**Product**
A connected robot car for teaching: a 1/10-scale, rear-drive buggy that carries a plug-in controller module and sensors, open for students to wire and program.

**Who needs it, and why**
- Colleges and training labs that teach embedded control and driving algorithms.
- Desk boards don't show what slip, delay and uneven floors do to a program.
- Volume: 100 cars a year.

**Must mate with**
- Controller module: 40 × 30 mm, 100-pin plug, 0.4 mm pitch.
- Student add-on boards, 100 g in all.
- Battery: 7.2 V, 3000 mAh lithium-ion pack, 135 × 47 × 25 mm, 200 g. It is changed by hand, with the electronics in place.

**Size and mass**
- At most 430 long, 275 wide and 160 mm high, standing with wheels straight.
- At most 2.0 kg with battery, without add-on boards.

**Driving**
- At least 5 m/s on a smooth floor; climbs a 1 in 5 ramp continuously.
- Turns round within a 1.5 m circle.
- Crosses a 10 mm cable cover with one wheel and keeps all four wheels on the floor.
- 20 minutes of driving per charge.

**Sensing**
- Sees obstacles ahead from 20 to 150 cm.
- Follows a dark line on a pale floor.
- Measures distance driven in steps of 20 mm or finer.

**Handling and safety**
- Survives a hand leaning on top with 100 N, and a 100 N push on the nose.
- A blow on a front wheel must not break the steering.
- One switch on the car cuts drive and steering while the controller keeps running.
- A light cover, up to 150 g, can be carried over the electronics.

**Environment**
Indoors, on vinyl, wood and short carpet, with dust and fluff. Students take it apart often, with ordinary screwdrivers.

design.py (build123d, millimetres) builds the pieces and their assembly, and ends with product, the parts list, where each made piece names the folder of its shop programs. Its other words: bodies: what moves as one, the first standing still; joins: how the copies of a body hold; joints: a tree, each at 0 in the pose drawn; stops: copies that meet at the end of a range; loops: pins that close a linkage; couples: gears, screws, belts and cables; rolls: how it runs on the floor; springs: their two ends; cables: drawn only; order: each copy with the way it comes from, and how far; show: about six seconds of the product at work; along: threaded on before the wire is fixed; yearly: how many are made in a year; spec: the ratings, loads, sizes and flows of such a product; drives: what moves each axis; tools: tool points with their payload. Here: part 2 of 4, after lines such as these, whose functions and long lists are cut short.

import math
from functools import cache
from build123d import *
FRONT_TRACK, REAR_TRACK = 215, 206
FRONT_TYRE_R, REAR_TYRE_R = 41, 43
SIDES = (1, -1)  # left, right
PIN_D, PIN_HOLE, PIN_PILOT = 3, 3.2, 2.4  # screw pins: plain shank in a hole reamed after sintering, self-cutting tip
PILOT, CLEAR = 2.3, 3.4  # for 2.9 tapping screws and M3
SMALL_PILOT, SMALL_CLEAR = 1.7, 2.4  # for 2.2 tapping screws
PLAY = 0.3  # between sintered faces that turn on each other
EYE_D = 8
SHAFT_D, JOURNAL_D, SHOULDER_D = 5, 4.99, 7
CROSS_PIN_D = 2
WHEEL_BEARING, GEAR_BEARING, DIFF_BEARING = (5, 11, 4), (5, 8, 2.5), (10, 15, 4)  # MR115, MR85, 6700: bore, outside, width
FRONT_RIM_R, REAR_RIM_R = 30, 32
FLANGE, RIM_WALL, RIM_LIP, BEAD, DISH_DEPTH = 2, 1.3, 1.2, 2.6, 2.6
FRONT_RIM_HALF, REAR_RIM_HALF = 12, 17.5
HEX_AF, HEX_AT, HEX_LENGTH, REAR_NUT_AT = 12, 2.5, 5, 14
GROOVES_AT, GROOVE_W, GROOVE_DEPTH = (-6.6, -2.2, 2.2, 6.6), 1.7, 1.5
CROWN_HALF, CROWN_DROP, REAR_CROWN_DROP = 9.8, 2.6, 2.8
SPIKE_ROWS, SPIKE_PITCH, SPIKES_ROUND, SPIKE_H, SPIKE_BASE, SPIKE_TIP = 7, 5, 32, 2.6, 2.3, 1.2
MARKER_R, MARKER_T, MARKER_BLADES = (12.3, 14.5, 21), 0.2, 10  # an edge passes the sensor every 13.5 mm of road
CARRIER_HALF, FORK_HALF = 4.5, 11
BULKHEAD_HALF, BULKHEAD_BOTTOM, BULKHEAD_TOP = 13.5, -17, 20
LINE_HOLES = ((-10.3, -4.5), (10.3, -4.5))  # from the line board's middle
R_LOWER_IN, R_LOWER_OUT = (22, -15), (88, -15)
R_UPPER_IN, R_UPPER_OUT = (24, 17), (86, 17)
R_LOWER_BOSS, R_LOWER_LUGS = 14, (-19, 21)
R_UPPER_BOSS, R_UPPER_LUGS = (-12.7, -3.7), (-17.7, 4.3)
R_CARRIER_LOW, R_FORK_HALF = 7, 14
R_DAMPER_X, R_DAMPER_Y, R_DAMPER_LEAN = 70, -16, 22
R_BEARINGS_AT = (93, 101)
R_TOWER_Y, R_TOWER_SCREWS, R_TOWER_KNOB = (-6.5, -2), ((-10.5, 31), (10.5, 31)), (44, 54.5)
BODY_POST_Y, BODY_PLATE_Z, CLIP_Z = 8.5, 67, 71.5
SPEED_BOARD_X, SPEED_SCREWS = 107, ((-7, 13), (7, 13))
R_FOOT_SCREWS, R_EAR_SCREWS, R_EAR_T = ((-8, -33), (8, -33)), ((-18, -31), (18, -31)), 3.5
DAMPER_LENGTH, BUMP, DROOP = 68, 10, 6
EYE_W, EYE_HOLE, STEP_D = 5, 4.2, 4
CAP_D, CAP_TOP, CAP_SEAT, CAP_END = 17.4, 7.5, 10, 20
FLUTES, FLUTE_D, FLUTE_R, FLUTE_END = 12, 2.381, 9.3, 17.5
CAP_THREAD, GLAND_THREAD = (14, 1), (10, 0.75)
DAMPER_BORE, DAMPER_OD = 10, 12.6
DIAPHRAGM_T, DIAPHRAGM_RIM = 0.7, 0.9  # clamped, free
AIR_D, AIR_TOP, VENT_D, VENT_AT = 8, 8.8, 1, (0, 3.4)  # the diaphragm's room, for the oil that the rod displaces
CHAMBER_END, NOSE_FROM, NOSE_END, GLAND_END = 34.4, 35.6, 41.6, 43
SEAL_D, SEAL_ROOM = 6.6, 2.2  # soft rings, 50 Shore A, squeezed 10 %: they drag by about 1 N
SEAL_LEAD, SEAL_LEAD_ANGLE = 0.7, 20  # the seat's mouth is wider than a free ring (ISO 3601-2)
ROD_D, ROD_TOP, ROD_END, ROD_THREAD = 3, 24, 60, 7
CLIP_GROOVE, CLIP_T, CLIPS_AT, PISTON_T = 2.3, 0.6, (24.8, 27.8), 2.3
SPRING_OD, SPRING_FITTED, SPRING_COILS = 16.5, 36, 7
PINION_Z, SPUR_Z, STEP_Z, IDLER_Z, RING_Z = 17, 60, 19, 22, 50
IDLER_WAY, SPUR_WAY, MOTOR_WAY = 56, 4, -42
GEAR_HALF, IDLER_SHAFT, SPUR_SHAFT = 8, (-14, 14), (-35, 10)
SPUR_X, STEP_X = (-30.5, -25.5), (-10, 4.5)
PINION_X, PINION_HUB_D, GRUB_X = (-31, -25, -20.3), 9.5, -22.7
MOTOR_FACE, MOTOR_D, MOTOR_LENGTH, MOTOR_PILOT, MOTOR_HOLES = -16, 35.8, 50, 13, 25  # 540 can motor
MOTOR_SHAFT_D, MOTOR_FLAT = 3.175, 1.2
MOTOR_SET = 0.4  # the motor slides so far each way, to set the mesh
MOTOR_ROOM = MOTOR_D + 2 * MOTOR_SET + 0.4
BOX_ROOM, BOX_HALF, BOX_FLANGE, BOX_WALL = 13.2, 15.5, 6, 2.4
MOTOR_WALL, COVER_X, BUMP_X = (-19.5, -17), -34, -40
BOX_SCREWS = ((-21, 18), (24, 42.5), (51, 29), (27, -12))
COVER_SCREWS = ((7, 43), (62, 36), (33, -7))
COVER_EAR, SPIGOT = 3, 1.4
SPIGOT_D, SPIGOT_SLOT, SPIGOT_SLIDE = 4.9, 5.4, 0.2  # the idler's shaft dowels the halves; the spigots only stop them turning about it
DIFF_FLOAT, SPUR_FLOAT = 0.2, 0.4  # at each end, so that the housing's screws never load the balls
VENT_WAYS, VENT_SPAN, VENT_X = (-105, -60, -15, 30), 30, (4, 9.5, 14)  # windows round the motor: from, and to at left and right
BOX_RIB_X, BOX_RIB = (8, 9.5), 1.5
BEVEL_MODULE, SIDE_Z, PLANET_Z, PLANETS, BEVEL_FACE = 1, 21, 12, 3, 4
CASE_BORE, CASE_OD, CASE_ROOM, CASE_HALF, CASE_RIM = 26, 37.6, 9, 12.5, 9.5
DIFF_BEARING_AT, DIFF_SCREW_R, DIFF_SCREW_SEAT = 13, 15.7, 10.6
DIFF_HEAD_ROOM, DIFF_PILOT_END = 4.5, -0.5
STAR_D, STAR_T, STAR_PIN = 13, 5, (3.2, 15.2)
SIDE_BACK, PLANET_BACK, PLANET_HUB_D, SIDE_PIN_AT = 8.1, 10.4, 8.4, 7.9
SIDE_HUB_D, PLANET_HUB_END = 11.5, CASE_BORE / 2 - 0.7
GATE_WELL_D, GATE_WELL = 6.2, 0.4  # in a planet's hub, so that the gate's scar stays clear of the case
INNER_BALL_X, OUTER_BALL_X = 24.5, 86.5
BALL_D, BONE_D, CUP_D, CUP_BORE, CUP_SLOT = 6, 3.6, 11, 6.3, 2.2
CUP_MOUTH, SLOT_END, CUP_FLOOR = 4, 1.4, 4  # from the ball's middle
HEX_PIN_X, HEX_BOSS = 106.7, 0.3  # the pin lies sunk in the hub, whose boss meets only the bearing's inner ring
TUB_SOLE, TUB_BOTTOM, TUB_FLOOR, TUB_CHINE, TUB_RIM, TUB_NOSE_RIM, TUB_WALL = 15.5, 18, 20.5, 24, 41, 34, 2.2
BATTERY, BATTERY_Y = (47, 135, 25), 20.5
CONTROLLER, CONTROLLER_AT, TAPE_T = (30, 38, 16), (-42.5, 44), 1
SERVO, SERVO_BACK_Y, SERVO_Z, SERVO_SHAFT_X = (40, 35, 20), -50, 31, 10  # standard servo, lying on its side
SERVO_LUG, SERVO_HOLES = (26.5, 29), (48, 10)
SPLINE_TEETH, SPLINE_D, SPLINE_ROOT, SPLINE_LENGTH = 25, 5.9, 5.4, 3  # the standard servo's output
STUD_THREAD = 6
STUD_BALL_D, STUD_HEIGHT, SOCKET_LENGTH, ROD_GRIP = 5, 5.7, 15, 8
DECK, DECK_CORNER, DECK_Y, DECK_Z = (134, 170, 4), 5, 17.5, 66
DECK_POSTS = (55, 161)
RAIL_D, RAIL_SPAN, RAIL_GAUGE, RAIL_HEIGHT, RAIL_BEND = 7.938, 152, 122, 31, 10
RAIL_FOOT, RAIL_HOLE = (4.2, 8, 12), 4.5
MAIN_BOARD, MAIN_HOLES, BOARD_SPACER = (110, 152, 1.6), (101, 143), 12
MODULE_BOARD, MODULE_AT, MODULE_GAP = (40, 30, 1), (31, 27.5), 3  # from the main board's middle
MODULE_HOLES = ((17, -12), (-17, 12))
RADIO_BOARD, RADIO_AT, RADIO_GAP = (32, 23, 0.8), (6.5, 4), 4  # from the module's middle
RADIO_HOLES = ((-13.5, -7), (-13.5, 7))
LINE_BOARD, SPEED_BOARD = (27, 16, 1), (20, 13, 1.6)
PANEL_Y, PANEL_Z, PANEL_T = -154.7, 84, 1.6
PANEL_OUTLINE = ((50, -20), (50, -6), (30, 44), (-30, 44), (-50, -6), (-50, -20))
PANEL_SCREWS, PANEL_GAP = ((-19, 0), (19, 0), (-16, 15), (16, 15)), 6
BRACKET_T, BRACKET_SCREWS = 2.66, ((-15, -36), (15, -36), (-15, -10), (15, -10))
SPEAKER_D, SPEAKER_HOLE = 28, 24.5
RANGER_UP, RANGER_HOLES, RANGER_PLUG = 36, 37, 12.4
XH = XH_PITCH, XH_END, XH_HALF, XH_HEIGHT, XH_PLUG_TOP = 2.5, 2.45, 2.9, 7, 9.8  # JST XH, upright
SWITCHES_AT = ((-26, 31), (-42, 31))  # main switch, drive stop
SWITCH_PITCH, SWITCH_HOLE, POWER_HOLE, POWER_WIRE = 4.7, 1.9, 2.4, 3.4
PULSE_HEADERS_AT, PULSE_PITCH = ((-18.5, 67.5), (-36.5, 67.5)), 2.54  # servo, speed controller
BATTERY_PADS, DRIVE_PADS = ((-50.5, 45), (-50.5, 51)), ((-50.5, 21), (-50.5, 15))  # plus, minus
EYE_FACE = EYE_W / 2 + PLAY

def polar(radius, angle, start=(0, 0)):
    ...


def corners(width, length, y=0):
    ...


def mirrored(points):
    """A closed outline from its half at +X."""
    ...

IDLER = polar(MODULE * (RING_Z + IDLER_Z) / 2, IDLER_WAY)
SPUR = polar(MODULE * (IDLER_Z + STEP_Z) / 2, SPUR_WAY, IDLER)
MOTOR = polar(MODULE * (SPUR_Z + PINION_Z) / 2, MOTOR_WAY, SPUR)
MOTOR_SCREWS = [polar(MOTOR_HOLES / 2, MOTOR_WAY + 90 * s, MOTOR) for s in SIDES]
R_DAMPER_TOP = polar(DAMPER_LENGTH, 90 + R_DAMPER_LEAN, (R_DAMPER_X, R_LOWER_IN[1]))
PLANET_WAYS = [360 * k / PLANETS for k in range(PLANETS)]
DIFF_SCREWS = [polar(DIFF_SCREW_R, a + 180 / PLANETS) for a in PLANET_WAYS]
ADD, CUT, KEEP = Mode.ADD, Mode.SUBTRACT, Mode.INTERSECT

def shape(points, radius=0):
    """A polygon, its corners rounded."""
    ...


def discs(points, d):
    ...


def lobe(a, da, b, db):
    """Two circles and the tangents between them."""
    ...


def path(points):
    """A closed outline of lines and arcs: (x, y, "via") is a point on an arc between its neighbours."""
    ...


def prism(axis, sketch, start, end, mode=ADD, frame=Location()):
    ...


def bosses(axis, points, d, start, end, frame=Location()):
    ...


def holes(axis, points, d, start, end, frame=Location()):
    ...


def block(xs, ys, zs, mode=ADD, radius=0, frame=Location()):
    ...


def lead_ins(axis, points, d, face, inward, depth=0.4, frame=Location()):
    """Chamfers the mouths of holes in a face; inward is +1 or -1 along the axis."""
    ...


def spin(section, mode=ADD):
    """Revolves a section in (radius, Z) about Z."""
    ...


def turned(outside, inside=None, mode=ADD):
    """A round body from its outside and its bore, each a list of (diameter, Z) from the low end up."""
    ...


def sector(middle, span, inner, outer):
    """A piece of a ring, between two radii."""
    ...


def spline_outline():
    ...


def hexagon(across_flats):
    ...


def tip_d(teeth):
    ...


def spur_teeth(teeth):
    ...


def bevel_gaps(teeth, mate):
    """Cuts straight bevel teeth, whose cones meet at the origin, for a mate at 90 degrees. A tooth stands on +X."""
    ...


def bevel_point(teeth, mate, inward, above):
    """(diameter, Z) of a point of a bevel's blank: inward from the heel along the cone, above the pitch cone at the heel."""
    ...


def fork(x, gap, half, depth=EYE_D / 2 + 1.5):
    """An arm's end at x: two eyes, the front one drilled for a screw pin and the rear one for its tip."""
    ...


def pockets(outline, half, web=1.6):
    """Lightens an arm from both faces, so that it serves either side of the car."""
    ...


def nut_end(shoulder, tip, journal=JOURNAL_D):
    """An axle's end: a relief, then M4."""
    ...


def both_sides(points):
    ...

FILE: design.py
def carcass(rim_r, half, outside, inside):
    """A hollow tyre on its rim, from side wall and crown outside and inside."""
    lip = half - RIM_LIP
    spin(path(both_sides([(rim_r - FLANGE, lip), (rim_r + 0.1, lip), (rim_r + 0.1, half - 0.2), *outside])))
    spin(path(both_sides([(rim_r - FLANGE - 1, lip - BEAD), (rim_r + 0.5, lip - BEAD), *inside])), CUT)


def make_front_tyre():
    half, r = FRONT_RIM_HALF, FRONT_TYRE_R
    with BuildPart() as tyre:
        carcass(FRONT_RIM_R, half, [(34, half + 0.8, "via"), (r - CROWN_DROP, CROWN_HALF), (r, 0, "via")], [(33, half - 1.3), (34.8, half - 1.8, "via"), (r - 4.9, half - 3.4), (r - 2.9, 0, "via")])
        for z in GROOVES_AT:
            floor = r - GROOVE_DEPTH - CROWN_DROP * (z / CROWN_HALF) ** 2
            spin(shape([(floor + up, z + s * (GROOVE_W / 2 + flare)) for up, flare, s in ((0, -0.2, -1), (0, -0.2, 1), (3, 0.3, 1), (3, 0.3, -1))]), CUT)
    return tyre.part


def make_rear_tyre():
    half, r = REAR_RIM_HALF, REAR_TYRE_R - SPIKE_H
    with BuildPart() as spike:
        with BuildSketch(Plane.YZ.offset(-SPIKE_H - 0.7)):
            Rectangle(SPIKE_BASE + 0.3, SPIKE_BASE + 0.3)
        with BuildSketch(Plane.YZ):
            Rectangle(SPIKE_TIP, SPIKE_TIP)
        loft()
    rows = [(row, (row - (SPIKE_ROWS - 1) / 2) * SPIKE_PITCH) for row in range(SPIKE_ROWS)]
    with BuildPart() as tyre:
        carcass(REAR_RIM_R, half, [(35, half + 0.6, "via"), (r - REAR_CROWN_DROP, half - 0.5), (r, 0, "via")], [(34.2, half - 1.4), (r - 4.5, half - 1.9), (r - 1.9, 0, "via")])
        with Locations(*[Rot(0, 0, 360 * (k + (row + 1) % 2 / 2) / SPIKES_ROUND) * Pos(REAR_TYRE_R - REAR_CROWN_DROP * (z / (half - 0.5)) ** 2, 0, z) for row, z in rows for k in range(SPIKES_ROUND)]):
            add(spike.part)
    return tyre.part


def make_wheel_marker():
    """A star of white film on the back of the right rear wheel's dish."""
    bore, root, tip = MARKER_R
    with BuildPart() as marker:
        bosses("z", [(0, 0)], 2 * tip, 0, MARKER_T)
        for k in range(MARKER_BLADES):
            prism("z", sector(360 * k / MARKER_BLADES, 180 / MARKER_BLADES, root, tip + 1), 0, MARKER_T, CUT)
        holes("z", [(0, 0)], 2 * bore, 0, MARKER_T)
    return marker.part


# ======== Rear suspension


def make_rear_lower_arm():
    length, damper = R_LOWER_OUT[0] - R_LOWER_IN[0], R_DAMPER_X - R_LOWER_IN[0]
    face = R_DAMPER_Y + EYE_FACE
    with BuildPart() as arm:
        prism("z", shape([(0, -R_LOWER_BOSS), (20, -R_LOWER_BOSS), (damper - 8, -R_FORK_HALF + 2), (length, -R_FORK_HALF + 2), (length, R_FORK_HALF - 2), (0, R_LOWER_BOSS)]), -3, 3)
        bosses("y", [(0, 0)], EYE_D, -R_LOWER_BOSS, R_LOWER_BOSS)
        bosses("y", [(damper, 0)], 7.5, face, -2)
        prism("z", shape([(7, -10.5), (30, -9.5), (7, 5.5)], 1.5), -4, 4, CUT)
        prism("z", shape([(12, 10), (40, -8.5), (40, 9)], 1.5), -4, 4, CUT)
        pockets([(43, 0), (length - 9, 0), (length - 9, 9), (43, 9.5)], 3)
        fork(length, R_CARRIER_LOW, R_FORK_HALF)
        holes("y", [(0, 0)], PIN_HOLE, -R_LOWER_BOSS, R_LOWER_BOSS)
        lead_ins("y", [(0, 0)], PIN_HOLE, -R_LOWER_BOSS, 1)
        holes("y", [(damper, 0)], PIN_PILOT, face, face + 10)
    return arm.part


def make_rear_upper_arm():
    length = R_UPPER_OUT[0] - R_UPPER_IN[0]
    front, back = R_UPPER_BOSS
    with BuildPart() as arm:
        prism("z", shape([(0, front), (8, front), (17, -6), (46, -6), (53, -FORK_HALF), (length, -FORK_HALF), (length, FORK_HALF), (50, FORK_HALF - 1), (16, 5.5), (11, back), (0, back)]), -2.5, 2.5)
        bosses("y", [(0, 0)], EYE_D, front, back)
        prism("z", shape([(19, -3), (33, -3), (33, 4.5), (19, 2.8)], 1.2), -4, 4, CUT)
        prism("z", shape([(36, -3), (52, -3), (52, 6.5), (36, 5)], 1.2), -4, 4, CUT)
        fork(length, CARRIER_HALF, FORK_HALF)
        holes("y", [(0, 0)], PIN_HOLE, front, back)
        lead_ins("y", [(0, 0)], PIN_HOLE, front, 1)
    return arm.part


def make_rear_carrier():
    """About the axle, from the face of its inner bearing."""
    _, seat, width = WHEEL_BEARING
    start = R_BEARINGS_AT[0]
    lower, upper = ((x - start, z) for x, z in (R_LOWER_OUT, R_UPPER_OUT))
    end, pad = R_BEARINGS_AT[1] + width - start, SPEED_BOARD_X - start
    with BuildPart() as carrier:
        bosses("x", [(0, 0)], 15.5, 0, end)
        for pin, half, s in ((lower, R_CARRIER_LOW, -1), (upper, CARRIER_HALF, 1)):
            prism("y", lobe(pin, EYE_D, (3.5, s * 8.5), 8), -half, half)
            block((0, 7.5), (-half, half), (0, s * 8.5))
            holes("y", [pin], PIN_HOLE, -half, half)
            lead_ins("y", [pin], PIN_HOLE, -half, 1)
            lead_ins("y", [pin], PIN_HOLE, half, -1)
        prism("x", lobe(SPEED_SCREWS[0], 5.5, SPEED_SCREWS[1], 5.5), pad - 8, pad)  # seat of the speed sensor
        block((0, end), (-1.5, 1.5), (0, SPEED_SCREWS[0][1]))
        holes("x", SPEED_SCREWS, SMALL_PILOT, pad - 7, pad)
        holes("x", [(0, 0)], 9, 0, end)
        holes("x", [(0, 0)], seat, -1, width)
        holes("x", [(0, 0)], seat, end - width, end)
        lead_ins("x", [(0, 0)], seat, 0, 1)
        lead_ins("x", [(0, 0)], seat, end, -1)
    return carrier.part


def make_rear_tower():
    front, back = R_TOWER_Y
    tops = [(s * R_DAMPER_TOP[0], R_DAMPER_TOP[1]) for s in SIDES]
    lean = Pos(0, front, 37) * Rot(-19, 0, 0)
    with BuildPart() as tower:
        prism("y", shape(mirrored([(19, 26), (42, 40), (50, 46), (48, 55), (39, 54), (27, 47), (16, 38)]), 2), front, back)
        for s in SIDES:
            prism("y", shape([(s * 20, 31), (s * 36, 41), (s * 35, 47), (s * 28, 43)], 1), front, back, CUT)
        bosses("y", tops, 9, R_DAMPER_Y + EYE_FACE, front)
        bosses("y", [(s * R_TOWER_KNOB[0], R_TOWER_KNOB[1]) for s in SIDES], 6.5, front + 1, back + 1.5)
        # Body post: an A-frame that leans back, a plate, and a pin for the clip
        prism("y", shape(mirrored([(13, 0), (7, 31)])), 0, 7, frame=lean)
        prism("y", shape(mirrored([(7, 3), (2, 23)]), 1), -1, 8, CUT, lean)
        block((-16, 16), (back, 12), (20, 35.3), CUT)
        block((-10.5, 10.5), (BODY_POST_Y - 6, BODY_POST_Y + 5), (BODY_PLATE_Z - 3.5, BODY_PLATE_Z), radius=1.5)
        with Locations((0, BODY_POST_Y, BODY_PLATE_Z)):
            Cylinder(3, 7, align=(Align.CENTER, Align.CENTER, Align.MIN))
        with Locations((0, BODY_POST_Y, BODY_PLATE_Z + 7)):
            Cone(3, 1.5, 2, align=(Align.CENTER, Align.CENTER, Align.MIN))
        holes("y", [(0, CLIP_Z)], 1.5, 0, 20)
        holes("y", tops, PIN_PILOT, R_DAMPER_Y, back)
        holes("y", R_TOWER_SCREWS, CLEAR, front, back)
    return tower.part


CLIP_WIRE, CLIP_SEAT = 1.2, 4.7  # the post lies so far along the straight leg; the throat behind it is 0.7 wide
CLIP_BENDS = ((17, 140, 5.5), (1, 140, 5.5), (1, -140, 2), (1, 80, 3.5), (1, -70, 2), (2, 0, 0))  # feed, then angle and radius


def make_body_clip():
    """The straight leg lies along +X from the origin."""
    with BuildPart() as clip:
        with BuildLine() as wire:
            here, heading = (0, 0), 0
            for feed, angle, radius in CLIP_BENDS:
                here = Line(here, polar(feed, heading, here)) @ 1
                if angle:
                    here = JernArc(here, polar(1, heading), radius, angle) @ 1
                here, heading = (here.X, here.Y), heading + angle
        with BuildSketch(Plane.YZ):
            Circle(CLIP_WIRE / 2)
        sweep(path=wire.wire())
    return clip.part


# ======== Gearbox

DIFF_ROOM, IDLER_ROOM, STEP_ROOM, SPUR_ROOM = (tip_d(z) + 2 for z in (RING_Z, IDLER_Z, STEP_Z, SPUR_Z))
NOSE_ROOM = 33


def gear_chamber(grow):
    """The room of spur gear and pinion, seen along the shafts."""
    with BuildSketch() as chamber:
        add(discs([SPUR], SPUR_ROOM + 2 * grow))
        add(lobe(SPUR, NOSE_ROOM + 2 * grow, MOTOR, NOSE_ROOM + 2 * grow))
    return chamber.sketch


def gearbox_half(s):
    """What both halves have; s is the side."""
    wall, floor, ear = 2 * BOX_WALL, TUB_FLOOR - REAR_TYRE_R, TUB_RIM - REAR_TYRE_R
    _, seat, width = DIFF_BEARING
    pick = lambda points: [p for p in points if p[0] * s > 0]
    lower, upper = ((s * x, z) for x, z in (R_LOWER_IN, R_UPPER_IN))
    # Barrels round the gears and the motor, and the flange between them
    bosses("x", [(0, 0)], DIFF_ROOM + wall, 0, s * BOX_HALF)
    prism("x", lobe(IDLER, IDLER_ROOM + wall, SPUR, IDLER_ROOM + wall), 0, s * (BOX_HALF + 1.5))
    bosses("x", [MOTOR], MOTOR_ROOM + wall, 0, 12 if s > 0 else MOTOR_WALL[0])
    bosses("x", [(0, 0)], seat + 4.5, 0, s * (DIFF_BEARING_AT + width + DIFF_FLOAT + 1.2))
    rib = IDLER_ROOM + wall + 2 * BOX_RIB
    prism("x", lobe(IDLER, rib, SPUR, rib), s * BOX_RIB_X[0], s * BOX_RIB_X[1])
    for centre, way in ((IDLER, 95), (SPUR, 80)):
        prism("x", lobe(centre, BOX_RIB, polar((rib - BOX_RIB) / 2 - 0.2, way, centre), BOX_RIB), 0, s * BOX_HALF)
    prism("x", shape([(0, 0), BOX_SCREWS[3], MOTOR, BOX_SCREWS[2], BOX_SCREWS[1], IDLER]), 0, s * 3)
    for screw, root in zip(BOX_SCREWS, ((-15, 13), (24, 33), (48, 20), (24, -4))):
        prism("x", lobe(screw, 7.5, root, 12), 0, BOX_FLANGE if s > 0 else -BOX_FLANGE - 2.5)
    # Sole and foot, ear for the tub, seat for the tower
    block((0, s * BOX_HALF), (-23, R_LOWER_LUGS[1]), (floor, -11))
    block((0, s * BULKHEAD_HALF), (R_FOOT_SCREWS[0][1] - 4.5, -20), (floor, floor + 10))
    x, y = pick(R_EAR_SCREWS)[0]
    prism("z", shape([(s * 2, -20), (s * 9, y - 4), (x + s * 4, y - 4), (x + s * 4, y + 4), (s * BOX_HALF, -20)]), ear, ear + R_EAR_T)
    block((s * 9, s * 12), (y - 3, -20), (floor, ear))
    block((s * 6, s * BOX_HALF), (R_TOWER_Y[1], 9), (20, 35), radius=1)
    # Lugs for the arms
    for pin, ys, (front, back) in ((lower, (-R_LOWER_BOSS, R_LOWER_BOSS), R_LOWER_LUGS), (upper, R_UPPER_BOSS, R_UPPER_LUGS)):
        for start, end in ((front, ys[0] - PLAY), (ys[1] + PLAY, back)):
            prism("y", lobe(pin, EYE_D, (s * 12, pin[1] * 0.85), 10), start, end)
        holes("y", [pin], PIN_HOLE, front, ys[0])
        holes("y", [pin], PIN_PILOT, ys[1], back)
        lead_ins("y", [pin], PIN_HOLE, front, 1)
    # Rooms and seats
    holes("x", [(0, 0)], DIFF_ROOM, 0, s * BOX_ROOM)
    holes("x", [IDLER], IDLER_ROOM, 0, s * (GEAR_HALF + 1.2))
    bosses("x", [IDLER], 6.2, s * (GEAR_HALF + PLAY), s * (GEAR_HALF + 1.2))
    holes("x", [IDLER], SHAFT_D, 0, s * (IDLER_SHAFT[1] + 0.2))
    holes("x", [MOTOR], MOTOR_ROOM, 0, s * (BOX_HALF + 1.5))
    for way in VENT_WAYS:
        prism("x", Pos(*MOTOR) * sector(way, VENT_SPAN, MOTOR_ROOM / 2 - 1, MOTOR_ROOM / 2 + BOX_WALL + 0.5), s * VENT_X[0], s * VENT_X[1 if s > 0 else 2], CUT)
    holes("x", [(0, 0)], seat, 0, s * (DIFF_BEARING_AT + width + DIFF_FLOAT))
    lead_ins("x", [(0, 0)], seat, s * BOX_ROOM, s)
    holes("x", [(0, 0)], 13.5, 0, s * 20)
    holes("x", BOX_SCREWS, CLEAR if s > 0 else PILOT, 0, s * 9)
    holes("z", pick(R_FOOT_SCREWS), PILOT, floor, floor + 10)
    holes("z", pick(R_EAR_SCREWS), CLEAR, ear, ear + R_EAR_T)
    holes("y", pick(R_TOWER_SCREWS), PILOT, R_TOWER_Y[1], 8)


def make_gearbox_left():
    with BuildPart() as half:
        gearbox_half(1)
        holes("x", [SPUR], STEP_ROOM, 0, STEP_X[1] + 1.2)
        bosses("x", [SPUR], 6.2, STEP_X[1] + SPUR_FLOAT, STEP_X[1] + 1.2)
        holes("x", [SPUR], SHAFT_D, 0, SPUR_SHAFT[1] + 0.2)
        for screw in BOX_SCREWS[::2]:  # slots for the right half's spigots, in line with the idler's shaft
            way = math.degrees(math.atan2(IDLER[1] - screw[1], IDLER[0] - screw[0]))
            prism("x", lobe(polar(-SPIGOT_SLIDE, way, screw), SPIGOT_SLOT, polar(SPIGOT_SLIDE, way, screw), SPIGOT_SLOT), 0, SPIGOT + 0.5, CUT)
    return half.part


def make_gearbox_right():
    outer, inner = MOTOR_WALL
    with BuildPart() as half:
        gearbox_half(-1)
        prism("x", gear_chamber(BOX_WALL), outer, inner)
        prism("x", gear_chamber(1), outer - 1.2, outer)  # the cover's pilot
        prism("x", gear_chamber(0), outer - 1.2, outer, CUT)
        for screw in COVER_SCREWS:
            prism("x", lobe(screw, 7, polar(5, math.degrees(math.atan2(SPUR[1] - screw[1], SPUR[0] - screw[0])), screw), 8), outer, outer + 7)
        bosses("x", BOX_SCREWS[::2], SPIGOT_D, 0, SPIGOT)
        holes("x", BOX_SCREWS[::2], PILOT, 0, SPIGOT)
        holes("x", [SPUR], STEP_ROOM, outer, 0)
        holes("x", [MOTOR], MOTOR_ROOM, inner, 0)
        for centre, d in ((MOTOR, MOTOR_PILOT + PLAY), *((screw, CLEAR) for screw in MOTOR_SCREWS)):
            prism("x", lobe(polar(-MOTOR_SET, MOTOR_WAY, centre), d, polar(MOTOR_SET, MOTOR_WAY, centre), d), outer, inner, CUT)
        holes("x", MOTOR_SCREWS, 8, outer - 2, outer)
        holes("x", COVER_SCREWS, PILOT, outer, outer + 7)
    return half.part


def make_gear_cover():
    seam = MOTOR_WALL[0]
    bumps = [polar(9, 110 + turn, MOTOR) for turn in (0, 180)]
    with BuildPart() as cover:
        prism("x", gear_chamber(BOX_WALL), COVER_X, seam)
        fillet(cover.faces().sort_by(Axis.X)[0].edges(), 2.5)
        bosses("x", bumps, 15, BUMP_X, COVER_X + 2)
        bosses("x", [SPUR], SPUR_ROOM - 8, COVER_X - 1.2, COVER_X)
        bosses("x", [SPUR], 11, SPUR_SHAFT[0] - 1.7, COVER_X)
        bosses("x", COVER_SCREWS, 7, seam - COVER_EAR, seam)
        for screw in COVER_SCREWS:
            prism("x", lobe(screw, 7, polar(5, math.degrees(math.atan2(SPUR[1] - screw[1], SPUR[0] - screw[0])), screw), 8), seam - COVER_EAR, seam)
        prism("x", gear_chamber(0), COVER_X + 2, seam, CUT)
        prism("x", gear_chamber(1.2), seam - 1.4, seam, CUT)
        holes("x", bumps, 11.5, BUMP_X + 1.8, COVER_X + 2)
        bosses("x", [SPUR], 7, COVER_X + 1, SPUR_X[0] - SPUR_FLOAT)
        holes("x", [SPUR], SHAFT_D, SPUR_SHAFT[0] - 0.2, seam)
        holes("x", COVER_SCREWS, CLEAR, seam - COVER_EAR, seam)
    return cover.part


def make_motor_plate():
    with BuildPart() as plate:
        bosses("z", [(0, 0)], MOTOR_D - 1, 0, MOTOR_FACE - MOTOR_WALL[1])
        holes("z", [(0, 0)], MOTOR_PILOT + 0.3, 0, 2)
        holes("z", [(0, s * MOTOR_HOLES / 2) for s in SIDES], CLEAR, 0, 2)
    return plate.part


def seat_bore(start, end, low, high):
    """A gear's bore, with a bearing seat at each end."""
    return [(low[1] + 0.6, start), (low[1], start + 0.3), (low[1], start + low[2]), (7, start + low[2]) if low[1] < 9 else (9, start + low[2]),
            *([(9, start + low[2] + 1), (7, start + low[2] + 1)] if low[1] > 9 else []), (7, end - high[2]), (high[1], end - high[2]), (high[1], end - 0.3), (high[1] + 0.6, end)]


def idler_outline():
    return [(tip_d(IDLER_Z), -GEAR_HALF), (tip_d(IDLER_Z), GEAR_HALF)], seat_bore(-GEAR_HALF, GEAR_HALF, GEAR_BEARING, GEAR_BEARING)


def make_idler():
    with BuildPart() as idler:
        prism("z", spur_teeth(IDLER_Z), -GEAR_HALF, GEAR_HALF)
        turned(idler_outline()[1], mode=CUT)
    return idler.part


def spur_gear_outline():
    big, small, neck = tip_d(SPUR_Z), tip_d(STEP_Z), 12.8
    outside = [(big, SPUR_X[0]), (big, SPUR_X[1]), (15, SPUR_X[1]), (15, SPUR_X[1] + 2), (neck, SPUR_X[1] + 3), (neck, STEP_X[0]), (small, STEP_X[0]), (small, STEP_X[1])]
    return outside, seat_bore(SPUR_X[0], STEP_X[1], WHEEL_BEARING, GEAR_BEARING)


def make_spur_gear():
    outside, bore = spur_gear_outline()
    with BuildPart() as gear:
        prism("z", spur_teeth(SPUR_Z), *SPUR_X)
        turned(outside[2:6])
        prism("z", spur_teeth(STEP_Z), *STEP_X)
        turned(bore, mode=CUT)
    return gear.part


def pinion_outline():
    start, step, end = PINION_X
    return [(tip_d(PINION_Z), start), (tip_d(PINION_Z), step), (PINION_HUB_D, step), (PINION_HUB_D, end - 0.3), (PINION_HUB_D - 0.6, end)], [(MOTOR_SHAFT_D + 0.02, start), (MOTOR_SHAFT_D + 0.02, end)]


def make_pinion():
    outside, bore = pinion_outline()
    with BuildPart() as pinion:
        prism("z", spur_teeth(PINION_Z), *PINION_X[:2])
        turned(outside[2:])
        turned(bore, mode=CUT)
        holes("x", [(0, GRUB_X)], 3, 0, PINION_HUB_D)
    return pinion.part


# ======== Differential

HUB_END = DIFF_BEARING_AT + DIFF_BEARING[2]
STEM_BORE = SHAFT_D + 0.1


def diff_hub(s):
    """From the case's wall out to the end of the bearing's journal."""
    return [(d, s * z) for d, z in ((CASE_OD, CASE_HALF - 0.4), (CASE_OD - 0.8, CASE_HALF), (11.4, CASE_HALF), (11.4, DIFF_BEARING_AT), (DIFF_BEARING[0], DIFF_BEARING_AT), (DIFF_BEARING[0], HUB_END - 0.4), (DIFF_BEARING[0] - 0.8, HUB_END))]


def diff_case_outline():
    outside = [*reversed(diff_hub(-1)), (CASE_OD, -GEAR_HALF), (tip_d(RING_Z), -GEAR_HALF), (tip_d(RING_Z), GEAR_HALF), (CASE_OD, GEAR_HALF), (CASE_OD, CASE_RIM)]
    return outside, [(STEM_BORE, -HUB_END), (STEM_BORE, -CASE_ROOM), (CASE_BORE, -CASE_ROOM), (CASE_BORE, CASE_RIM)]


STAR_SLOT, STAR_SLOT_FLOOR, STAR_SLOT_ENDS = 3.175, -PIN_D / 2 - 0.1, (CASE_BORE / 2 - 2, STAR_PIN[1] + 0.2)


def make_diff_case():
    outside, bore = diff_case_outline()
    with BuildPart() as case:
        turned([(min(d, CASE_OD), z) for d, z in outside if d <= CASE_OD])
        prism("z", spur_teeth(RING_Z), -GEAR_HALF, GEAR_HALF)
        turned(bore, mode=CUT)
        for way in PLANET_WAYS:
            prism("z", lobe(polar(STAR_SLOT_ENDS[0], way), STAR_SLOT, polar(STAR_SLOT_ENDS[1], way), STAR_SLOT), STAR_SLOT_FLOOR, CASE_RIM, CUT)
        holes("z", DIFF_SCREWS, SMALL_PILOT, DIFF_PILOT_END, CASE_RIM)
    return case.part


def diff_cover_outline():
    outside = [(CASE_BORE - 0.05, CASE_ROOM), (CASE_BORE - 0.05, CASE_RIM), (CASE_OD, CASE_RIM), *diff_hub(1)]
    return outside, [(STEM_BORE, CASE_ROOM), (STEM_BORE, HUB_END)]


def make_diff_cover():
    with BuildPart() as cover:
        turned(*diff_cover_outline())
        holes("z", DIFF_SCREWS, SMALL_CLEAR, CASE_RIM, CASE_HALF)
        holes("z", DIFF_SCREWS, DIFF_HEAD_ROOM, DIFF_SCREW_SEAT, CASE_HALF)
    return cover.part


def bevel_blank(teeth, mate, back, hub_d, hub_end, nose_d, nose):
    """Face cone, a short rim down to the flat back, a hub behind and a nose in front."""
    toe, toe_root, heel = (bevel_point(teeth, mate, *p) for p in ((BEVEL_FACE, BEVEL_MODULE), (BEVEL_FACE, -1.5 * BEVEL_MODULE), (0, BEVEL_MODULE)))
    front = [(nose_d, nose), (nose_d + 0.4, toe_root[1]), toe_root] if nose else [(toe[0] - 2, toe[1])]
    turned([*front, toe, heel, (heel[0] + 0.3, back), (hub_d + 0.4, back), (hub_d, hub_end)])
    bevel_gaps(teeth, mate)


def make_side_bevel():
    with BuildPart() as bevel:
        bevel_blank(SIDE_Z, PLANET_Z, SIDE_BACK, SIDE_HUB_D, CASE_ROOM - 0.1, 8, STAR_T / 2 + 0.15)
        holes("z", [(0, 0)], STEM_BORE, 0, CASE_ROOM)
        block((-4.3, 4.3), (-CROSS_PIN_D / 2 - 0.1, CROSS_PIN_D / 2 + 0.1), (SIDE_PIN_AT - CROSS_PIN_D / 2 - 0.05, CASE_ROOM), CUT)
    return bevel.part


def make_planet_bevel():
    """The domed rim of its hub takes the thrust on the case's bore; the teeth stay 0.45 clear of it."""
    with BuildPart() as bevel:
        bevel_blank(PLANET_Z, SIDE_Z, PLANET_BACK, PLANET_HUB_D, PLANET_HUB_END, 0, 0)
        Sphere(CASE_BORE / 2 - 0.1, mode=KEEP)
        holes("z", [(0, 0)], PIN_D + 0.1, 0, CASE_BORE)
        holes("z", [(0, 0)], GATE_WELL_D, PLANET_HUB_END - GATE_WELL, PLANET_HUB_END)
    return bevel.part


def star_hub_outline():
    half = STAR_T / 2
    return [(STAR_D - 0.6, -half), (STAR_D, 0.3 - half), (STAR_D, half - 0.3), (STAR_D - 0.6, half)], [(5, -half), (5, half)]


def make_star_hub():
    with BuildPart() as hub:
        turned(*star_hub_outline())
        for way in PLANET_WAYS:
            holes("x", [(0, 0)], PIN_D - 0.02, 0, STAR_D, Rot(0, 0, way))
    return hub.part


# ======== Cups, drive shafts and axles, Z outward from the car's middle


def cup_bore(ball, way):
    """The drilled bore of a cup that opens toward way, from its point to its mouth."""
    return [(d, ball + way * z) for d, z in ((0, -CUP_FLOOR - 1.2), (CUP_BORE, -CUP_FLOOR + 0.66), (CUP_BORE, CUP_MOUTH - 0.8), (CUP_BORE + 1.6, CUP_MOUTH))]


def cup_slot(ball, way):
    """It ends in a drilled hole, so that it doesn't crack in the quench."""
    block((-CUP_D, CUP_D), (-CUP_SLOT / 2, CUP_SLOT / 2), (ball - way * SLOT_END, ball + way * CUP_MOUTH), CUT)
    holes("x", [(0, ball - way * SLOT_END)], CUP_SLOT, -CUP_D, CUP_D)


def joint_cup_outline():
    stem, back, mouth = 4.5, HUB_END + 0.1, INNER_BALL_X + CUP_MOUTH
    outside = [(SHAFT_D - 0.8, stem), (SHAFT_D, stem + 0.4), (SHAFT_D, back), (CUP_D - 1, back), (CUP_D, back + 0.5), (CUP_D, mouth - 0.3), (CUP_D - 0.6, mouth)]
    return outside, [(0, stem), *cup_bore(INNER_BALL_X, 1)]


def make_joint_cup():
    with BuildPart() as cup:
        turned(*joint_cup_outline())
        cup_slot(INNER_BALL_X, 1)
        holes("x", [(0, SIDE_PIN_AT)], CROSS_PIN_D + 0.02, -5, 5)
    return cup.part


def drive_shaft_outline():
    """From the middle of the inner ball."""
    length, r, blend = OUTER_BALL_X - INNER_BALL_X, BALL_D / 2, 1.5
    lean = math.acos((BONE_D / 2 + blend) / (r + blend))
    neck = (r + blend) * math.sin(lean)
    ball = lambda angle: (BALL_D * math.cos(angle), r * math.sin(angle))
    tip = -math.acos(BONE_D / BALL_D)
    end = [ball(tip), (*ball(tip / 2), "via"), ball(0), (*ball(lean / 2), "via"), ball(lean),
           (BONE_D + 2 * blend * (1 - math.cos(lean / 2)), neck - blend * math.sin(lean / 2), "via"), (BONE_D, neck)]
    return [*end, *((p[0], length - p[1], *p[2:]) for p in reversed(end))]


def make_drive_shaft():
    with BuildPart() as shaft:
        turned(drive_shaft_outline())
        holes("x", [(0, 0), (0, OUTER_BALL_X - INNER_BALL_X)], CROSS_PIN_D - 0.02, -5, 5)
    return shaft.part


def rear_axle_outline():
    mouth, bearing, wheel = OUTER_BALL_X - CUP_MOUTH, R_BEARINGS_AT[0], REAR_TRACK / 2
    tip = wheel + REAR_NUT_AT + 6
    outside = [(CUP_D - 0.6, mouth), (CUP_D, mouth + 0.3), (CUP_D, bearing - 1), (CUP_D - 1, bearing - 0.5), (SHOULDER_D, bearing - 0.5), (SHOULDER_D, bearing), (JOURNAL_D, bearing), *nut_end(wheel + HEX_AT + HEX_LENGTH + 2, tip)]
    return outside, [*reversed(cup_bore(OUTER_BALL_X, -1)), (0, tip)]


def make_rear_axle():
    with BuildPart() as axle:
        turned(*rear_axle_outline())
        cup_slot(OUTER_BALL_X, -1)
        holes("x", [(0, HEX_PIN_X)], CROSS_PIN_D + 0.02, -5, 5)
    return axle.part


HEX_SLOT_DEPTH = HEX_PIN_X + CROSS_PIN_D / 2 - REAR_TRACK / 2 - HEX_AT


def make_hex_hub():
    """12 mm wheel hexagon; its slot takes the axle's cross pin."""
    with BuildPart() as hub:
        prism("z", hexagon(HEX_AF), 0, HEX_LENGTH)
        bosses("z", [(0, 0)], SHOULDER_D, -HEX_BOSS, 0)
        holes("z", [(0, 0)], STEM_BORE, -HEX_BOSS, HEX_LENGTH)
        block((-HEX_AF, HEX_AF), (-CUP_SLOT / 2, CUP_SLOT / 2), (-HEX_BOSS, HEX_SLOT_DEPTH), CUT)
    return hub.part


# ======== Dampers


def eye(z, start, end):
    """Two flats from start to end, and the hole between them."""
    for s in SIDES:
        block((-CAP_D, CAP_D), (s * EYE_W / 2, s * CAP_D), (start, end), CUT)
    holes("y", [(0, z)], EYE_HOLE, -EYE_W, EYE_W)


def damper_cap_outline():
    r, core, thread_end = EYE_D / 2, CAP_THREAD[0] - CAP_THREAD[1], CAP_SEAT + 1.6
    outside = [(0, -r), (EYE_D * math.sqrt(0.5), -r * math.sqrt(0.5), "via"), (EYE_D, 0), (EYE_D + 1, CAP_TOP), (CAP_D - 2, CAP_TOP), (CAP_D, CAP_TOP + 1), (CAP_D, CAP_END)]
    return outside, [(0, AIR_TOP), (AIR_D, AIR_TOP), (AIR_D, CAP_SEAT), (core, CAP_SEAT), (core, thread_end), (CAP_THREAD[0], thread_end), (CAP_THREAD[0], CAP_END)]


def make_damper_cap():
    with BuildPart() as cap:
        turned(*damper_cap_outline())
        eye(0, -EYE_D, CAP_TOP)
        holes("z", [polar(FLUTE_R, 360 * k / FLUTES) for k in range(FLUTES)], FLUTE_D, CAP_TOP, FLUTE_END)
        holes("z", [VENT_AT], VENT_D, CAP_TOP, AIR_TOP)
    return cap.part


def damper_body_outline():
    top, big, small = CAP_SEAT + DIAPHRAGM_T, CAP_THREAD[0], GLAND_THREAD[0]
    seals, mouth = NOSE_END - 2 * SEAL_ROOM, SEAL_D + 2 * SEAL_LEAD * math.tan(math.radians(SEAL_LEAD_ANGLE))
    outside = [(DAMPER_OD, top), (DAMPER_OD, top + 2), (big, top + 2.7), (big, CAP_END - 1.2), (DAMPER_OD, CAP_END - 0.5), (DAMPER_OD, NOSE_FROM),
               (9, NOSE_FROM), (9, NOSE_FROM + 1.3), (small, NOSE_FROM + 1.3), (small, NOSE_END - 1.9), (9, NOSE_END - 1.4), (9, NOSE_END)]
    return outside, [(DAMPER_BORE + 0.6, top), (DAMPER_BORE, top + 0.3), (DAMPER_BORE, CHAMBER_END), (ROD_D + 0.1, CHAMBER_END), (ROD_D + 0.1, seals),
                     (SEAL_D, seals), (SEAL_D, NOSE_END - SEAL_LEAD), (mouth, NOSE_END)]


def make_damper_body():
    with BuildPart() as body:
        turned(*damper_body_outline())
    return body.part

def gland_outline():
    top = NOSE_FROM + 0.2
    outside = [(DAMPER_OD, top), (DAMPER_OD, GLAND_END - 0.6), (DAMPER_OD - 1.2, GLAND_END)]
    core = GLAND_THREAD[0] - GLAND_THREAD[1]
    return outside, [(GLAND_THREAD[0], top), (GLAND_THREAD[0], NOSE_END - 1.2), (core, NOSE_END - 1.2), (core, NOSE_END), (PIN_HOLE, NOSE_END), (PIN_HOLE, GLAND_END)]


def make_damper_gland():
    with BuildPart() as gland:
        turned(*gland_outline())
    return gland.part


def damper_rod_outline():
    groove = lambda z: [(ROD_D, z - 0.05), (CLIP_GROOVE, z - 0.05), (CLIP_GROOVE, z + CLIP_T + 0.05), (ROD_D, z + CLIP_T + 0.05)]
    return [(ROD_D - 0.4, ROD_TOP), (ROD_D, ROD_TOP + 0.2), *groove(CLIPS_AT[0]), *groove(CLIPS_AT[1]), (ROD_D, ROD_END - 0.4), (ROD_D - 0.8, ROD_END)]


def make_damper_rod():
    with BuildPart() as rod:
        turned(damper_rod_outline())
    return rod.part


PISTON_HOLES, PISTON_HOLE_D = [(s * 3.7, 0) for s in SIDES], 1


def piston_outline():
    return [(DAMPER_BORE - 0.1, 0), (DAMPER_BORE - 0.1, PISTON_T)], [(ROD_D + 0.1, 0), (ROD_D + 0.1, PISTON_T)]


def make_piston():
    with BuildPart() as piston:
        turned(*piston_outline())
        holes("z", PISTON_HOLES, PISTON_HOLE_D, 0, PISTON_T)
    return piston.part


ROD_END_TOP, SPRING_SEAT = GLAND_END + BUMP, CAP_END + SPRING_FITTED
ROD_END_FLATS = DAMPER_LENGTH - 6


def rod_end_outline():
    r, hole_end = EYE_D / 2, ROD_END + 1.8
    outside = [(13, ROD_END_TOP), (13.8, ROD_END_TOP + 0.8), (13.8, SPRING_SEAT), (CAP_D, SPRING_SEAT), (CAP_D, SPRING_SEAT + 1.2), (EYE_D, SPRING_SEAT + 3), (EYE_D, DAMPER_LENGTH),
               (EYE_D * math.sqrt(0.5), DAMPER_LENGTH + r * math.sqrt(0.5), "via"), (0, DAMPER_LENGTH + r)]
    return outside, [(ROD_D, ROD_END_TOP), (ROD_D, ROD_END + 0.9), (ROD_D - 0.5, ROD_END + 0.9), (ROD_D - 0.5, hole_end), (0, hole_end + 0.75)]


def make_rod_end():
    """The bottom eye, with the spring's seat. Its top meets the gland at full bump."""
    with BuildPart() as end:
        turned(*rod_end_outline())
        eye(DAMPER_LENGTH, ROD_END_FLATS, DAMPER_LENGTH + EYE_D)
    return end.part


def make_spring(wire):
    with BuildPart() as spring:
        turned([(SPRING_OD, 0), (SPRING_OD, SPRING_FITTED)], [(SPRING_OD - 2 * wire, 0), (SPRING_OD - 2 * wire, SPRING_FITTED)])
    return spring.part


# ======== Deck, rails, bracket and bare boards


def make_deck():
    with BuildPart() as deck:
        prism("z", shape(mirrored([(DECK[0] / 2, -DECK[1] / 2), (DECK[0] / 2, DECK[1] / 2)]), DECK_CORNER), 0, DECK[2])
        holes("z", [*corners(*DECK_POSTS), *corners(*MAIN_HOLES)], CLEAR, 0, DECK[2])
        holes("z", corners(RAIL_GAUGE, RAIL_SPAN), RAIL_HOLE, 0, DECK[2])
    return deck.part


RAIL_TAP = 10


def make_rail():
    feet = [(0, s * RAIL_SPAN / 2) for s in SIDES]
    with BuildPart() as rail:
        with BuildLine() as line:
            FilletPolyline((*feet[1], 0), (*feet[1], RAIL_HEIGHT), (*feet[0], RAIL_HEIGHT), (*feet[0], 0), radius=RAIL_BEND)
        sweep(Pos(*feet[1]) * discs([(0, 0)], RAIL_D), line.wire())
        holes("z", feet, 4, 0, RAIL_TAP)
        holes("z", feet, 3.3, 0, RAIL_TAP + 2)
    return rail.part


def make_panel_bracket():
    foot = BRACKET_SCREWS[0][1] - 5
    with BuildPart() as bracket:
        prism("z", shape(mirrored([(20, foot), (20, -12), (24, -4), (24, 6), (20, 20)]), 4), 0, BRACKET_T)
        holes("z", [(0, 0)], 24, 0, BRACKET_T)
        holes("z", [*PANEL_SCREWS, *BRACKET_SCREWS], CLEAR, 0, BRACKET_T)
    return bracket.part


def bare_board(size, screw_holes, d):
    with BuildPart() as board:
        block((-size[0] / 2, size[0] / 2), (-size[1] / 2, size[1] / 2), (0, size[2]), radius=1)
        holes("z", screw_holes, d, 0, size[2])
    return board.part


RADIO_POSTS = [(RADIO_AT[0] + x, RADIO_AT[1] + y) for x, y in RADIO_HOLES]
MODULE_POSTS = [(MODULE_AT[0] + x, MODULE_AT[1] + y) for x, y in MODULE_HOLES]
SWITCH_PADS = [(x + s * SWITCH_PITCH / 2, y) for x, y in SWITCHES_AT for s in SIDES]
SPEED_HOLES = [(y, -3) for y, _ in SPEED_SCREWS]
RANGER_SCREWS = [(s * RANGER_HOLES / 2, RANGER_UP) for s in SIDES]


def make_main_board():
    with BuildPart() as board:
        add(bare_board(MAIN_BOARD, corners(*MAIN_HOLES), 3.2))
        holes("z", [*BATTERY_PADS, *DRIVE_PADS], POWER_HOLE, 0, MAIN_BOARD[2])
        holes("z", SWITCH_PADS, SWITCH_HOLE, 0, MAIN_BOARD[2])
    return board.part


def make_module_board():
    return bare_board(MODULE_BOARD, MODULE_HOLES, 2.5)


def make_radio_board():
    return bare_board(RADIO_BOARD, RADIO_HOLES, 2.2)


def make_line_board():
    return bare_board(LINE_BOARD, LINE_HOLES, 2.5)


def make_speed_board():
    return bare_board(SPEED_BOARD, SPEED_HOLES, 2.5)


def make_panel_board():
    with BuildPart() as board:
        prism("z", shape(PANEL_OUTLINE), 0, PANEL_T)
        holes("z", [(0, 0)], SPEAKER_HOLE, 0, PANEL_T)
        holes("z", [*PANEL_SCREWS, *RANGER_SCREWS], 3.2, 0, PANEL_T)
    return board.part


# ======== Bought parts, to their catalogue sizes


def pan_head(d, height):
    """A pan head on Z = 0, with its cross recess."""
    spin(path([(0, 0), (d / 2, 0), (d / 2, 0.5 * height), (0.44 * d, 0.82 * height, "via"), (0.3 * d, height), (0, height)]))
    for turn in (0, 90):
        prism("y", shape(mirrored([(0.08 * d, 0.35 * height), (0.26 * d, height)])), -0.06 * d, 0.06 * d, CUT, Rot(0, 0, turn))


@cache
def make_screw(d, length):
    """ISO 7045."""
    with BuildPart() as screw:
        pan_head(*{2: (4, 1.6), 3: (5.6, 2.4), 4: (8, 3.1)}[d])
        turned([(0.76 * d, -length), (d, 0.12 * d - length), (d, 0)])
    return screw.part


@cache
def make_tapping_screw(d, length):
    with BuildPart() as screw:
        pan_head(1.9 * d, 0.83 * d)
        turned([(0.2 * d, -length), (d, 0.8 * d - length), (d, 0)])
    return screw.part


@cache
def make_screw_pin(length, step=0):
    """A hinge pin with a self-cutting tip; with a step, a shoulder screw."""
    with BuildPart() as pin:
        pan_head(6.5 if step else 5.5, 2.2)
        turned([(2, -length), (PIN_D, 0.6 - length), *([(PIN_D, -step), (STEP_D, -step), (STEP_D, 0)] if step else [(PIN_D, 0)])])
    return pin.part


def make_thumb_screw():
    """DIN 464, M3 x 6."""
    with BuildPart() as screw:
        turned([(2.3, -6), (3, -5.64), (3, 0), (6, 0), (6, 5), (11.4, 5), (12, 5.3), (12, 7.2), (11.4, 7.5)])
    return screw.part


def make_grub_screw():
    with BuildPart() as screw:
        turned([(2.3, -3), (3, -2.64), (3, 0)])
        prism("z", hexagon(1.5), -1.2, 0, CUT)
    return screw.part


@cache
def make_nut(d, locking=False):
    across, height, collar = {3: (5.5, 2.4, 4), 4: (7, 3.2, 5)}[d]
    with BuildPart() as nut:
        prism("z", hexagon(across), 0, height)
        turned([(across, 0), (1.16 * across, 0.35), (1.16 * across, height - 0.35), (across, height)], mode=KEEP)
        if locking:
            turned([(across - 0.4, height), (across - 0.4, collar - 0.5), (across - 1.4, collar)])
        holes("z", [(0, 0)], d, 0, collar)
    return nut.part


@cache
def make_sleeve(bore, outside, length):
    """A washer, a spacer or a bearing's ring."""
    with BuildPart() as sleeve:
        turned([(outside, 0), (outside, length)], [(bore, 0), (bore, length)])
    return sleeve.part


@cache
def make_insert():
    """Heat-set, M3 x 4."""
    with BuildPart() as insert:
        turned([(4, -4), (4, 0)], [(3, -4), (3, 0)])
    return insert.part


def make_inner_ring(size):
    return make_sleeve(size[0], size[0] + (size[1] - size[0]) / 3, size[2])


def make_outer_ring(size):
    """With its balls and shields, which lie below the faces."""
    bore, outside, width = size
    shield, ring = bore + (outside - bore) / 3 + 0.1, outside - (outside - bore) / 3
    with BuildPart() as outer:
        turned([(outside - 0.3, 0), (outside, 0.15), (outside, width - 0.15), (outside - 0.3, width)], [(ring, 0), (ring, 0.2), (shield, 0.2), (shield, width - 0.2), (ring, width - 0.2), (ring, width)])
    return outer.part


@cache
def make_dowel(d, length):
    with BuildPart() as dowel:
        turned([(0.8 * d, 0), (d, 0.1 * d), (d, length - 0.1 * d), (0.8 * d, length)])
    return dowel.part


@cache
def make_standoff(length):
    with BuildPart() as standoff:
        prism("z", hexagon(5.5), 0, length)
        holes("z", [(0, 0)], 3, 0, length)
    return standoff.part


def make_e_clip():
    with BuildPart() as clip:
        turned([(6, 0), (6, CLIP_T)], [(CLIP_GROOVE, 0), (CLIP_GROOVE, CLIP_T)])
        prism("z", shape([(0, -0.95), (3, -1.1), (3, 1.1), (0, 0.95)]), 0, CLIP_T, CUT)
    return clip.part


def make_o_ring():
    with BuildPart() as ring:
        Torus(ROD_D / 2 + 1, 1)
    return ring.part


def make_diaphragm():
    with BuildPart() as diaphragm:
        turned([(12.8, 0), (12.8, DIAPHRAGM_RIM), (9.4, DIAPHRAGM_RIM), (7, 3)], [(8.4, 0), (6, 2.4), (0, 2.4), (0, 3)])
    return diaphragm.part


def make_ball_stud():
    with BuildPart() as stud:
        turned([(2.2, -STUD_THREAD), (PIN_D, 0.5 - STUD_THREAD), (PIN_D, 0), (2.8, 0), (2.8, STUD_HEIGHT)])
        prism("z", hexagon(5), 0, 1.8)
        with Locations((0, 0, STUD_HEIGHT)):
            Sphere(STUD_BALL_D / 2)
    return stud.part


def make_ball_socket():
    """Snaps onto a 5 mm ball from +Z; the shank lies along +X."""
    with BuildPart() as socket:
        turned([(7.4, -0.9), (7.4, 2), (4.5, 3.6)])
        bosses("x", [(0, 0)], 5.6, 3, SOCKET_LENGTH)
        Sphere(STUD_BALL_D / 2 + 0.05, mode=CUT)
        holes("x", [(0, 0)], PIN_D, SOCKET_LENGTH - ROD_GRIP - 2, SOCKET_LENGTH)
    return socket.part


def make_motor_can():
    """Z from the mounting face toward the end bell."""
    with BuildPart() as can:
        turned([(MOTOR_PILOT, -4), (MOTOR_PILOT, 0), (MOTOR_D - 2, 0), (MOTOR_D, 1), (MOTOR_D, MOTOR_LENGTH - 1), (MOTOR_D - 2, MOTOR_LENGTH), (MOTOR_PILOT, MOTOR_LENGTH), (MOTOR_PILOT, MOTOR_LENGTH + 4)])
        holes("z", [(0, 0)], MOTOR_SHAFT_D + 0.05, -4, MOTOR_LENGTH + 4)
        holes("z", [(0, s * MOTOR_HOLES / 2) for s in SIDES], 3, 0, 6)
        holes("z", [polar(12, 45 + 90 * k) for k in range(4)], 3.5, MOTOR_LENGTH - 2, MOTOR_LENGTH)
        for s in SIDES:
            block((s * 16, s * 19), (-5, 5), (36, 42), CUT)  # vents
            block((-1.5, 1.5), (s * 13 - 0.3, s * 13 + 0.3), (MOTOR_LENGTH, MOTOR_LENGTH + 5))  # tags
    return can.part


def make_motor_shaft():
    with BuildPart() as shaft:
        turned([(MOTOR_SHAFT_D - 0.6, -15.3), (MOTOR_SHAFT_D, -15), (MOTOR_SHAFT_D, MOTOR_LENGTH + 5)])
        block((MOTOR_FLAT, 3), (-3, 3), (-16, -4.5), CUT)
    return shaft.part


def make_servo_case():
    """Z from the case's bottom toward the shaft, X along its length."""
    length, height, width = SERVO
    with BuildPart() as case:
        block((-length / 2, length / 2), (-width / 2, width / 2), (0, height), radius=1)
        block((-27, 27), (-9, 9), SERVO_LUG, radius=1)
        bosses("z", [(SERVO_SHAFT_X, 0)], 13, height, height + 2)
        holes("z", corners(*SERVO_HOLES), 4, *SERVO_LUG)
        holes("z", [(SERVO_SHAFT_X, 0)], 6.1, height - 6, height + 2)
    return case.part


def make_servo_shaft():
    with BuildPart() as shaft:
        bosses("z", [(0, 0)], 6, -8.4, -0.4)
        prism("z", shape(spline_outline()), -0.4, SPLINE_LENGTH)
        holes("z", [(0, 0)], 3, -4, SPLINE_LENGTH)
    return shaft.part


def make_battery():
    with BuildPart() as battery:
        prism("y", shape(mirrored([(BATTERY[0] / 2, 0), (BATTERY[0] / 2, BATTERY[2])]), 9), -BATTERY[1] / 2, BATTERY[1] / 2)
    return battery.part


def make_speed_controller():
    width, length, height = CONTROLLER
    with BuildPart() as controller:
        block((-width / 2, width / 2), (-length / 2, length / 2), (0, height), radius=2)
        for k in range(-2, 3):
            block((4.5 * k - 1.2, 4.5 * k + 1.2), (-length / 2 + 4, 6), (height - 3, height), CUT)
    return controller.part


def make_tape(width, length, thickness=TAPE_T):
    with BuildPart() as tape:
        block((-width / 2, width / 2), (-length / 2, length / 2), (0, thickness))
    return tape.part


def make_distance_sensor():
    """GP2Y0A02: two hooded lenses, and ears 37 apart."""
    with BuildPart() as sensor:
        prism("z", lobe((-RANGER_HOLES / 2, 0), 7.5, (RANGER_HOLES / 2, 0), 7.5), 0, 1.5)
        block((-14.75, 14.75), (-6.5, 6.5), (0, 6.3))
        block((-5, 5), (-4, 4), (6.3, 13))
        block((-5, 5), (-RANGER_PLUG, -6.5), (0, 5))
        for s in SIDES:
            block((s * 5, s * 14.75), (-6, 4.5), (6.3, 20), radius=0.8)
            block((s * 6, s * 13.75), (-5, 3.5), (17, 20), CUT)
            bosses("z", [(s * 9.9, -0.75)], 7, 17, 18)
        holes("z", [(s * RANGER_HOLES / 2, 0) for s in SIDES], 3.2, 0, 1.5)
    return sensor.part


def make_speaker():
    with BuildPart() as speaker:
        turned([(15, -5.5), (15, -2.5), (SPEAKER_HOLE - 0.3, -1.6), (SPEAKER_HOLE - 0.3, 0), (SPEAKER_D, 0), (SPEAKER_D, 1.8)],
               [(0, -5.5), (0, 1.2), (5, 1, "via"), (9, 0.2), (10, 0.9), (12, 0.9), (13, 0), (20, 0.6), (22, 1.3, "via"), (24, 0.6), (25, 0.6), (25, 1.8)])
    return speaker.part


def make_headlight():
    """A square four-legged RGB lamp."""
    with BuildPart() as lamp:
        bosses("z", corners(5.08, 5.08), 0.8, 0, 1.5)
        block((-3.8, 3.8), (-3.8, 3.8), (1.5, 4), radius=0.8)
        with Locations((0, 0, 4)):
            Sphere(2.2)
    return lamp.part


def make_side_light():
    """A 5 mm lamp along +X from the panel's edge, its legs bent down onto the panel."""
    with BuildPart() as lamp:
        bosses("x", [(0, 1.5)], 5.8, 0, 1)
        bosses("x", [(0, 1.5)], 5, 1, 6.1)
        with Locations((6.1, 0, 1.5)):
            Sphere(2.5)
        for s in SIDES:
            prism("y", shape([(0, 1.25), (0, 1.75), (-3, 1.75), (-3, 0.5), (-6.5, 0.5), (-6.5, 0), (-2.5, 0), (-2.5, 1.25)]), s * 1.27 - 0.3, s * 1.27 + 0.3)
    return lamp.part


@cache
def make_socket(ways, series=XH):
    """The two keys' slots are at -Y."""
    pitch, end, thick, depth, _ = series
    half = pitch * (ways - 1) / 2 + end
    with BuildPart() as socket:
        block((-half, half), (-thick, thick), (0, depth))
        block((0.8 - half, half - 0.8), (0.8 - thick, thick - 0.8), (2, depth), CUT)
        for s in SIDES:
            block((s * (half - 3.2), s * (half - 1.8)), (-thick, 0), (3.5, depth), CUT)
    return socket.part


@cache
def make_plug(ways, series=XH):
    pitch, end, thick, _, top = series
    half = pitch * (ways - 1) / 2 + end
    with BuildPart() as plug:
        block((0.78 - half, half - 0.78), (0.78 - thick, thick - 0.78), (2, top))
        block((0.5 - half, half - 0.5), (0.8 - thick, thick - 0.8), (top - 0.9, top))
        for s in SIDES:
            block((s * (half - 3), s * (half - 2)), (0.2 - thick, 0), (4, top))
    return plug.part


def pulse_pins(start, end, half, mode):
    for k in (-1, 0, 1):
        block((k * PULSE_PITCH - half, k * PULSE_PITCH + half), (start, end), (1.9 - half, 1.9 + half), mode)


def make_pulse_header():
    """Three pins that lie toward +Y, in a shroud with a slot for the plug's key."""
    with BuildPart() as header:
        block((-4.8, 4.8), (-1.25, 7.5), (0, 3.9))
        block((-4, 4), (1.25, 7.5), (0.55, 3.25), CUT)
        block((-4, -2.8), (1.25, 7.5), (3.25, 3.9), CUT)
        pulse_pins(0, 7.2, 0.32, ADD)
    return header.part


def make_pulse_plug():
    """Its key stands over the signal's pin."""
    with BuildPart() as plug:
        block((-3.9, 3.9), (1.25, 15.25), (0.65, 3.15))
        block((-3.9, -2.9), (1.25, 15.25), (3.15, 4.2))
        pulse_pins(1.25, 7.5, 0.3, CUT)
    return plug.part


def make_switch_body():
    with BuildPart() as body:
        block((-6.4, 6.4), (-3.5, 3.5), (0, 9.5), radius=0.4)
    return body.part


def make_switch_lever():
    with BuildPart() as lever:
        block((-6.4, 6.4), (-3.5, 3.5), (9.5, 10.2), radius=0.4)
        turned([(6.2, 10.2), (6.2, 18.5), (5.4, 19)])
        with Locations(Pos(0, 0, 17) * Rot(0, 10, 0)):
            Cone(1.1, 1.5, 11, align=(Align.CENTER, Align.CENTER, Align.MIN))
    return lever.part


def make_stack_socket(ways, gap):
    """A board-to-board receptacle of 0.4 pitch, along X."""
    with BuildPart() as socket:
        block((-ways / 10 - 1.3, ways / 10 + 1.3), (-1.7, 1.7), (0, gap - 0.1))
        block((-ways / 10 - 0.76, ways / 10 + 0.76), (-0.92, 0.92), (gap - 1.2, gap), CUT)
    return socket.part


def make_stack_plug(ways):
    """Hangs under its board."""
    with BuildPart() as plug:
        block((-ways / 10 - 0.76, ways / 10 + 0.76), (-0.92, 0.92), (-1.14, 0))
    return plug.part
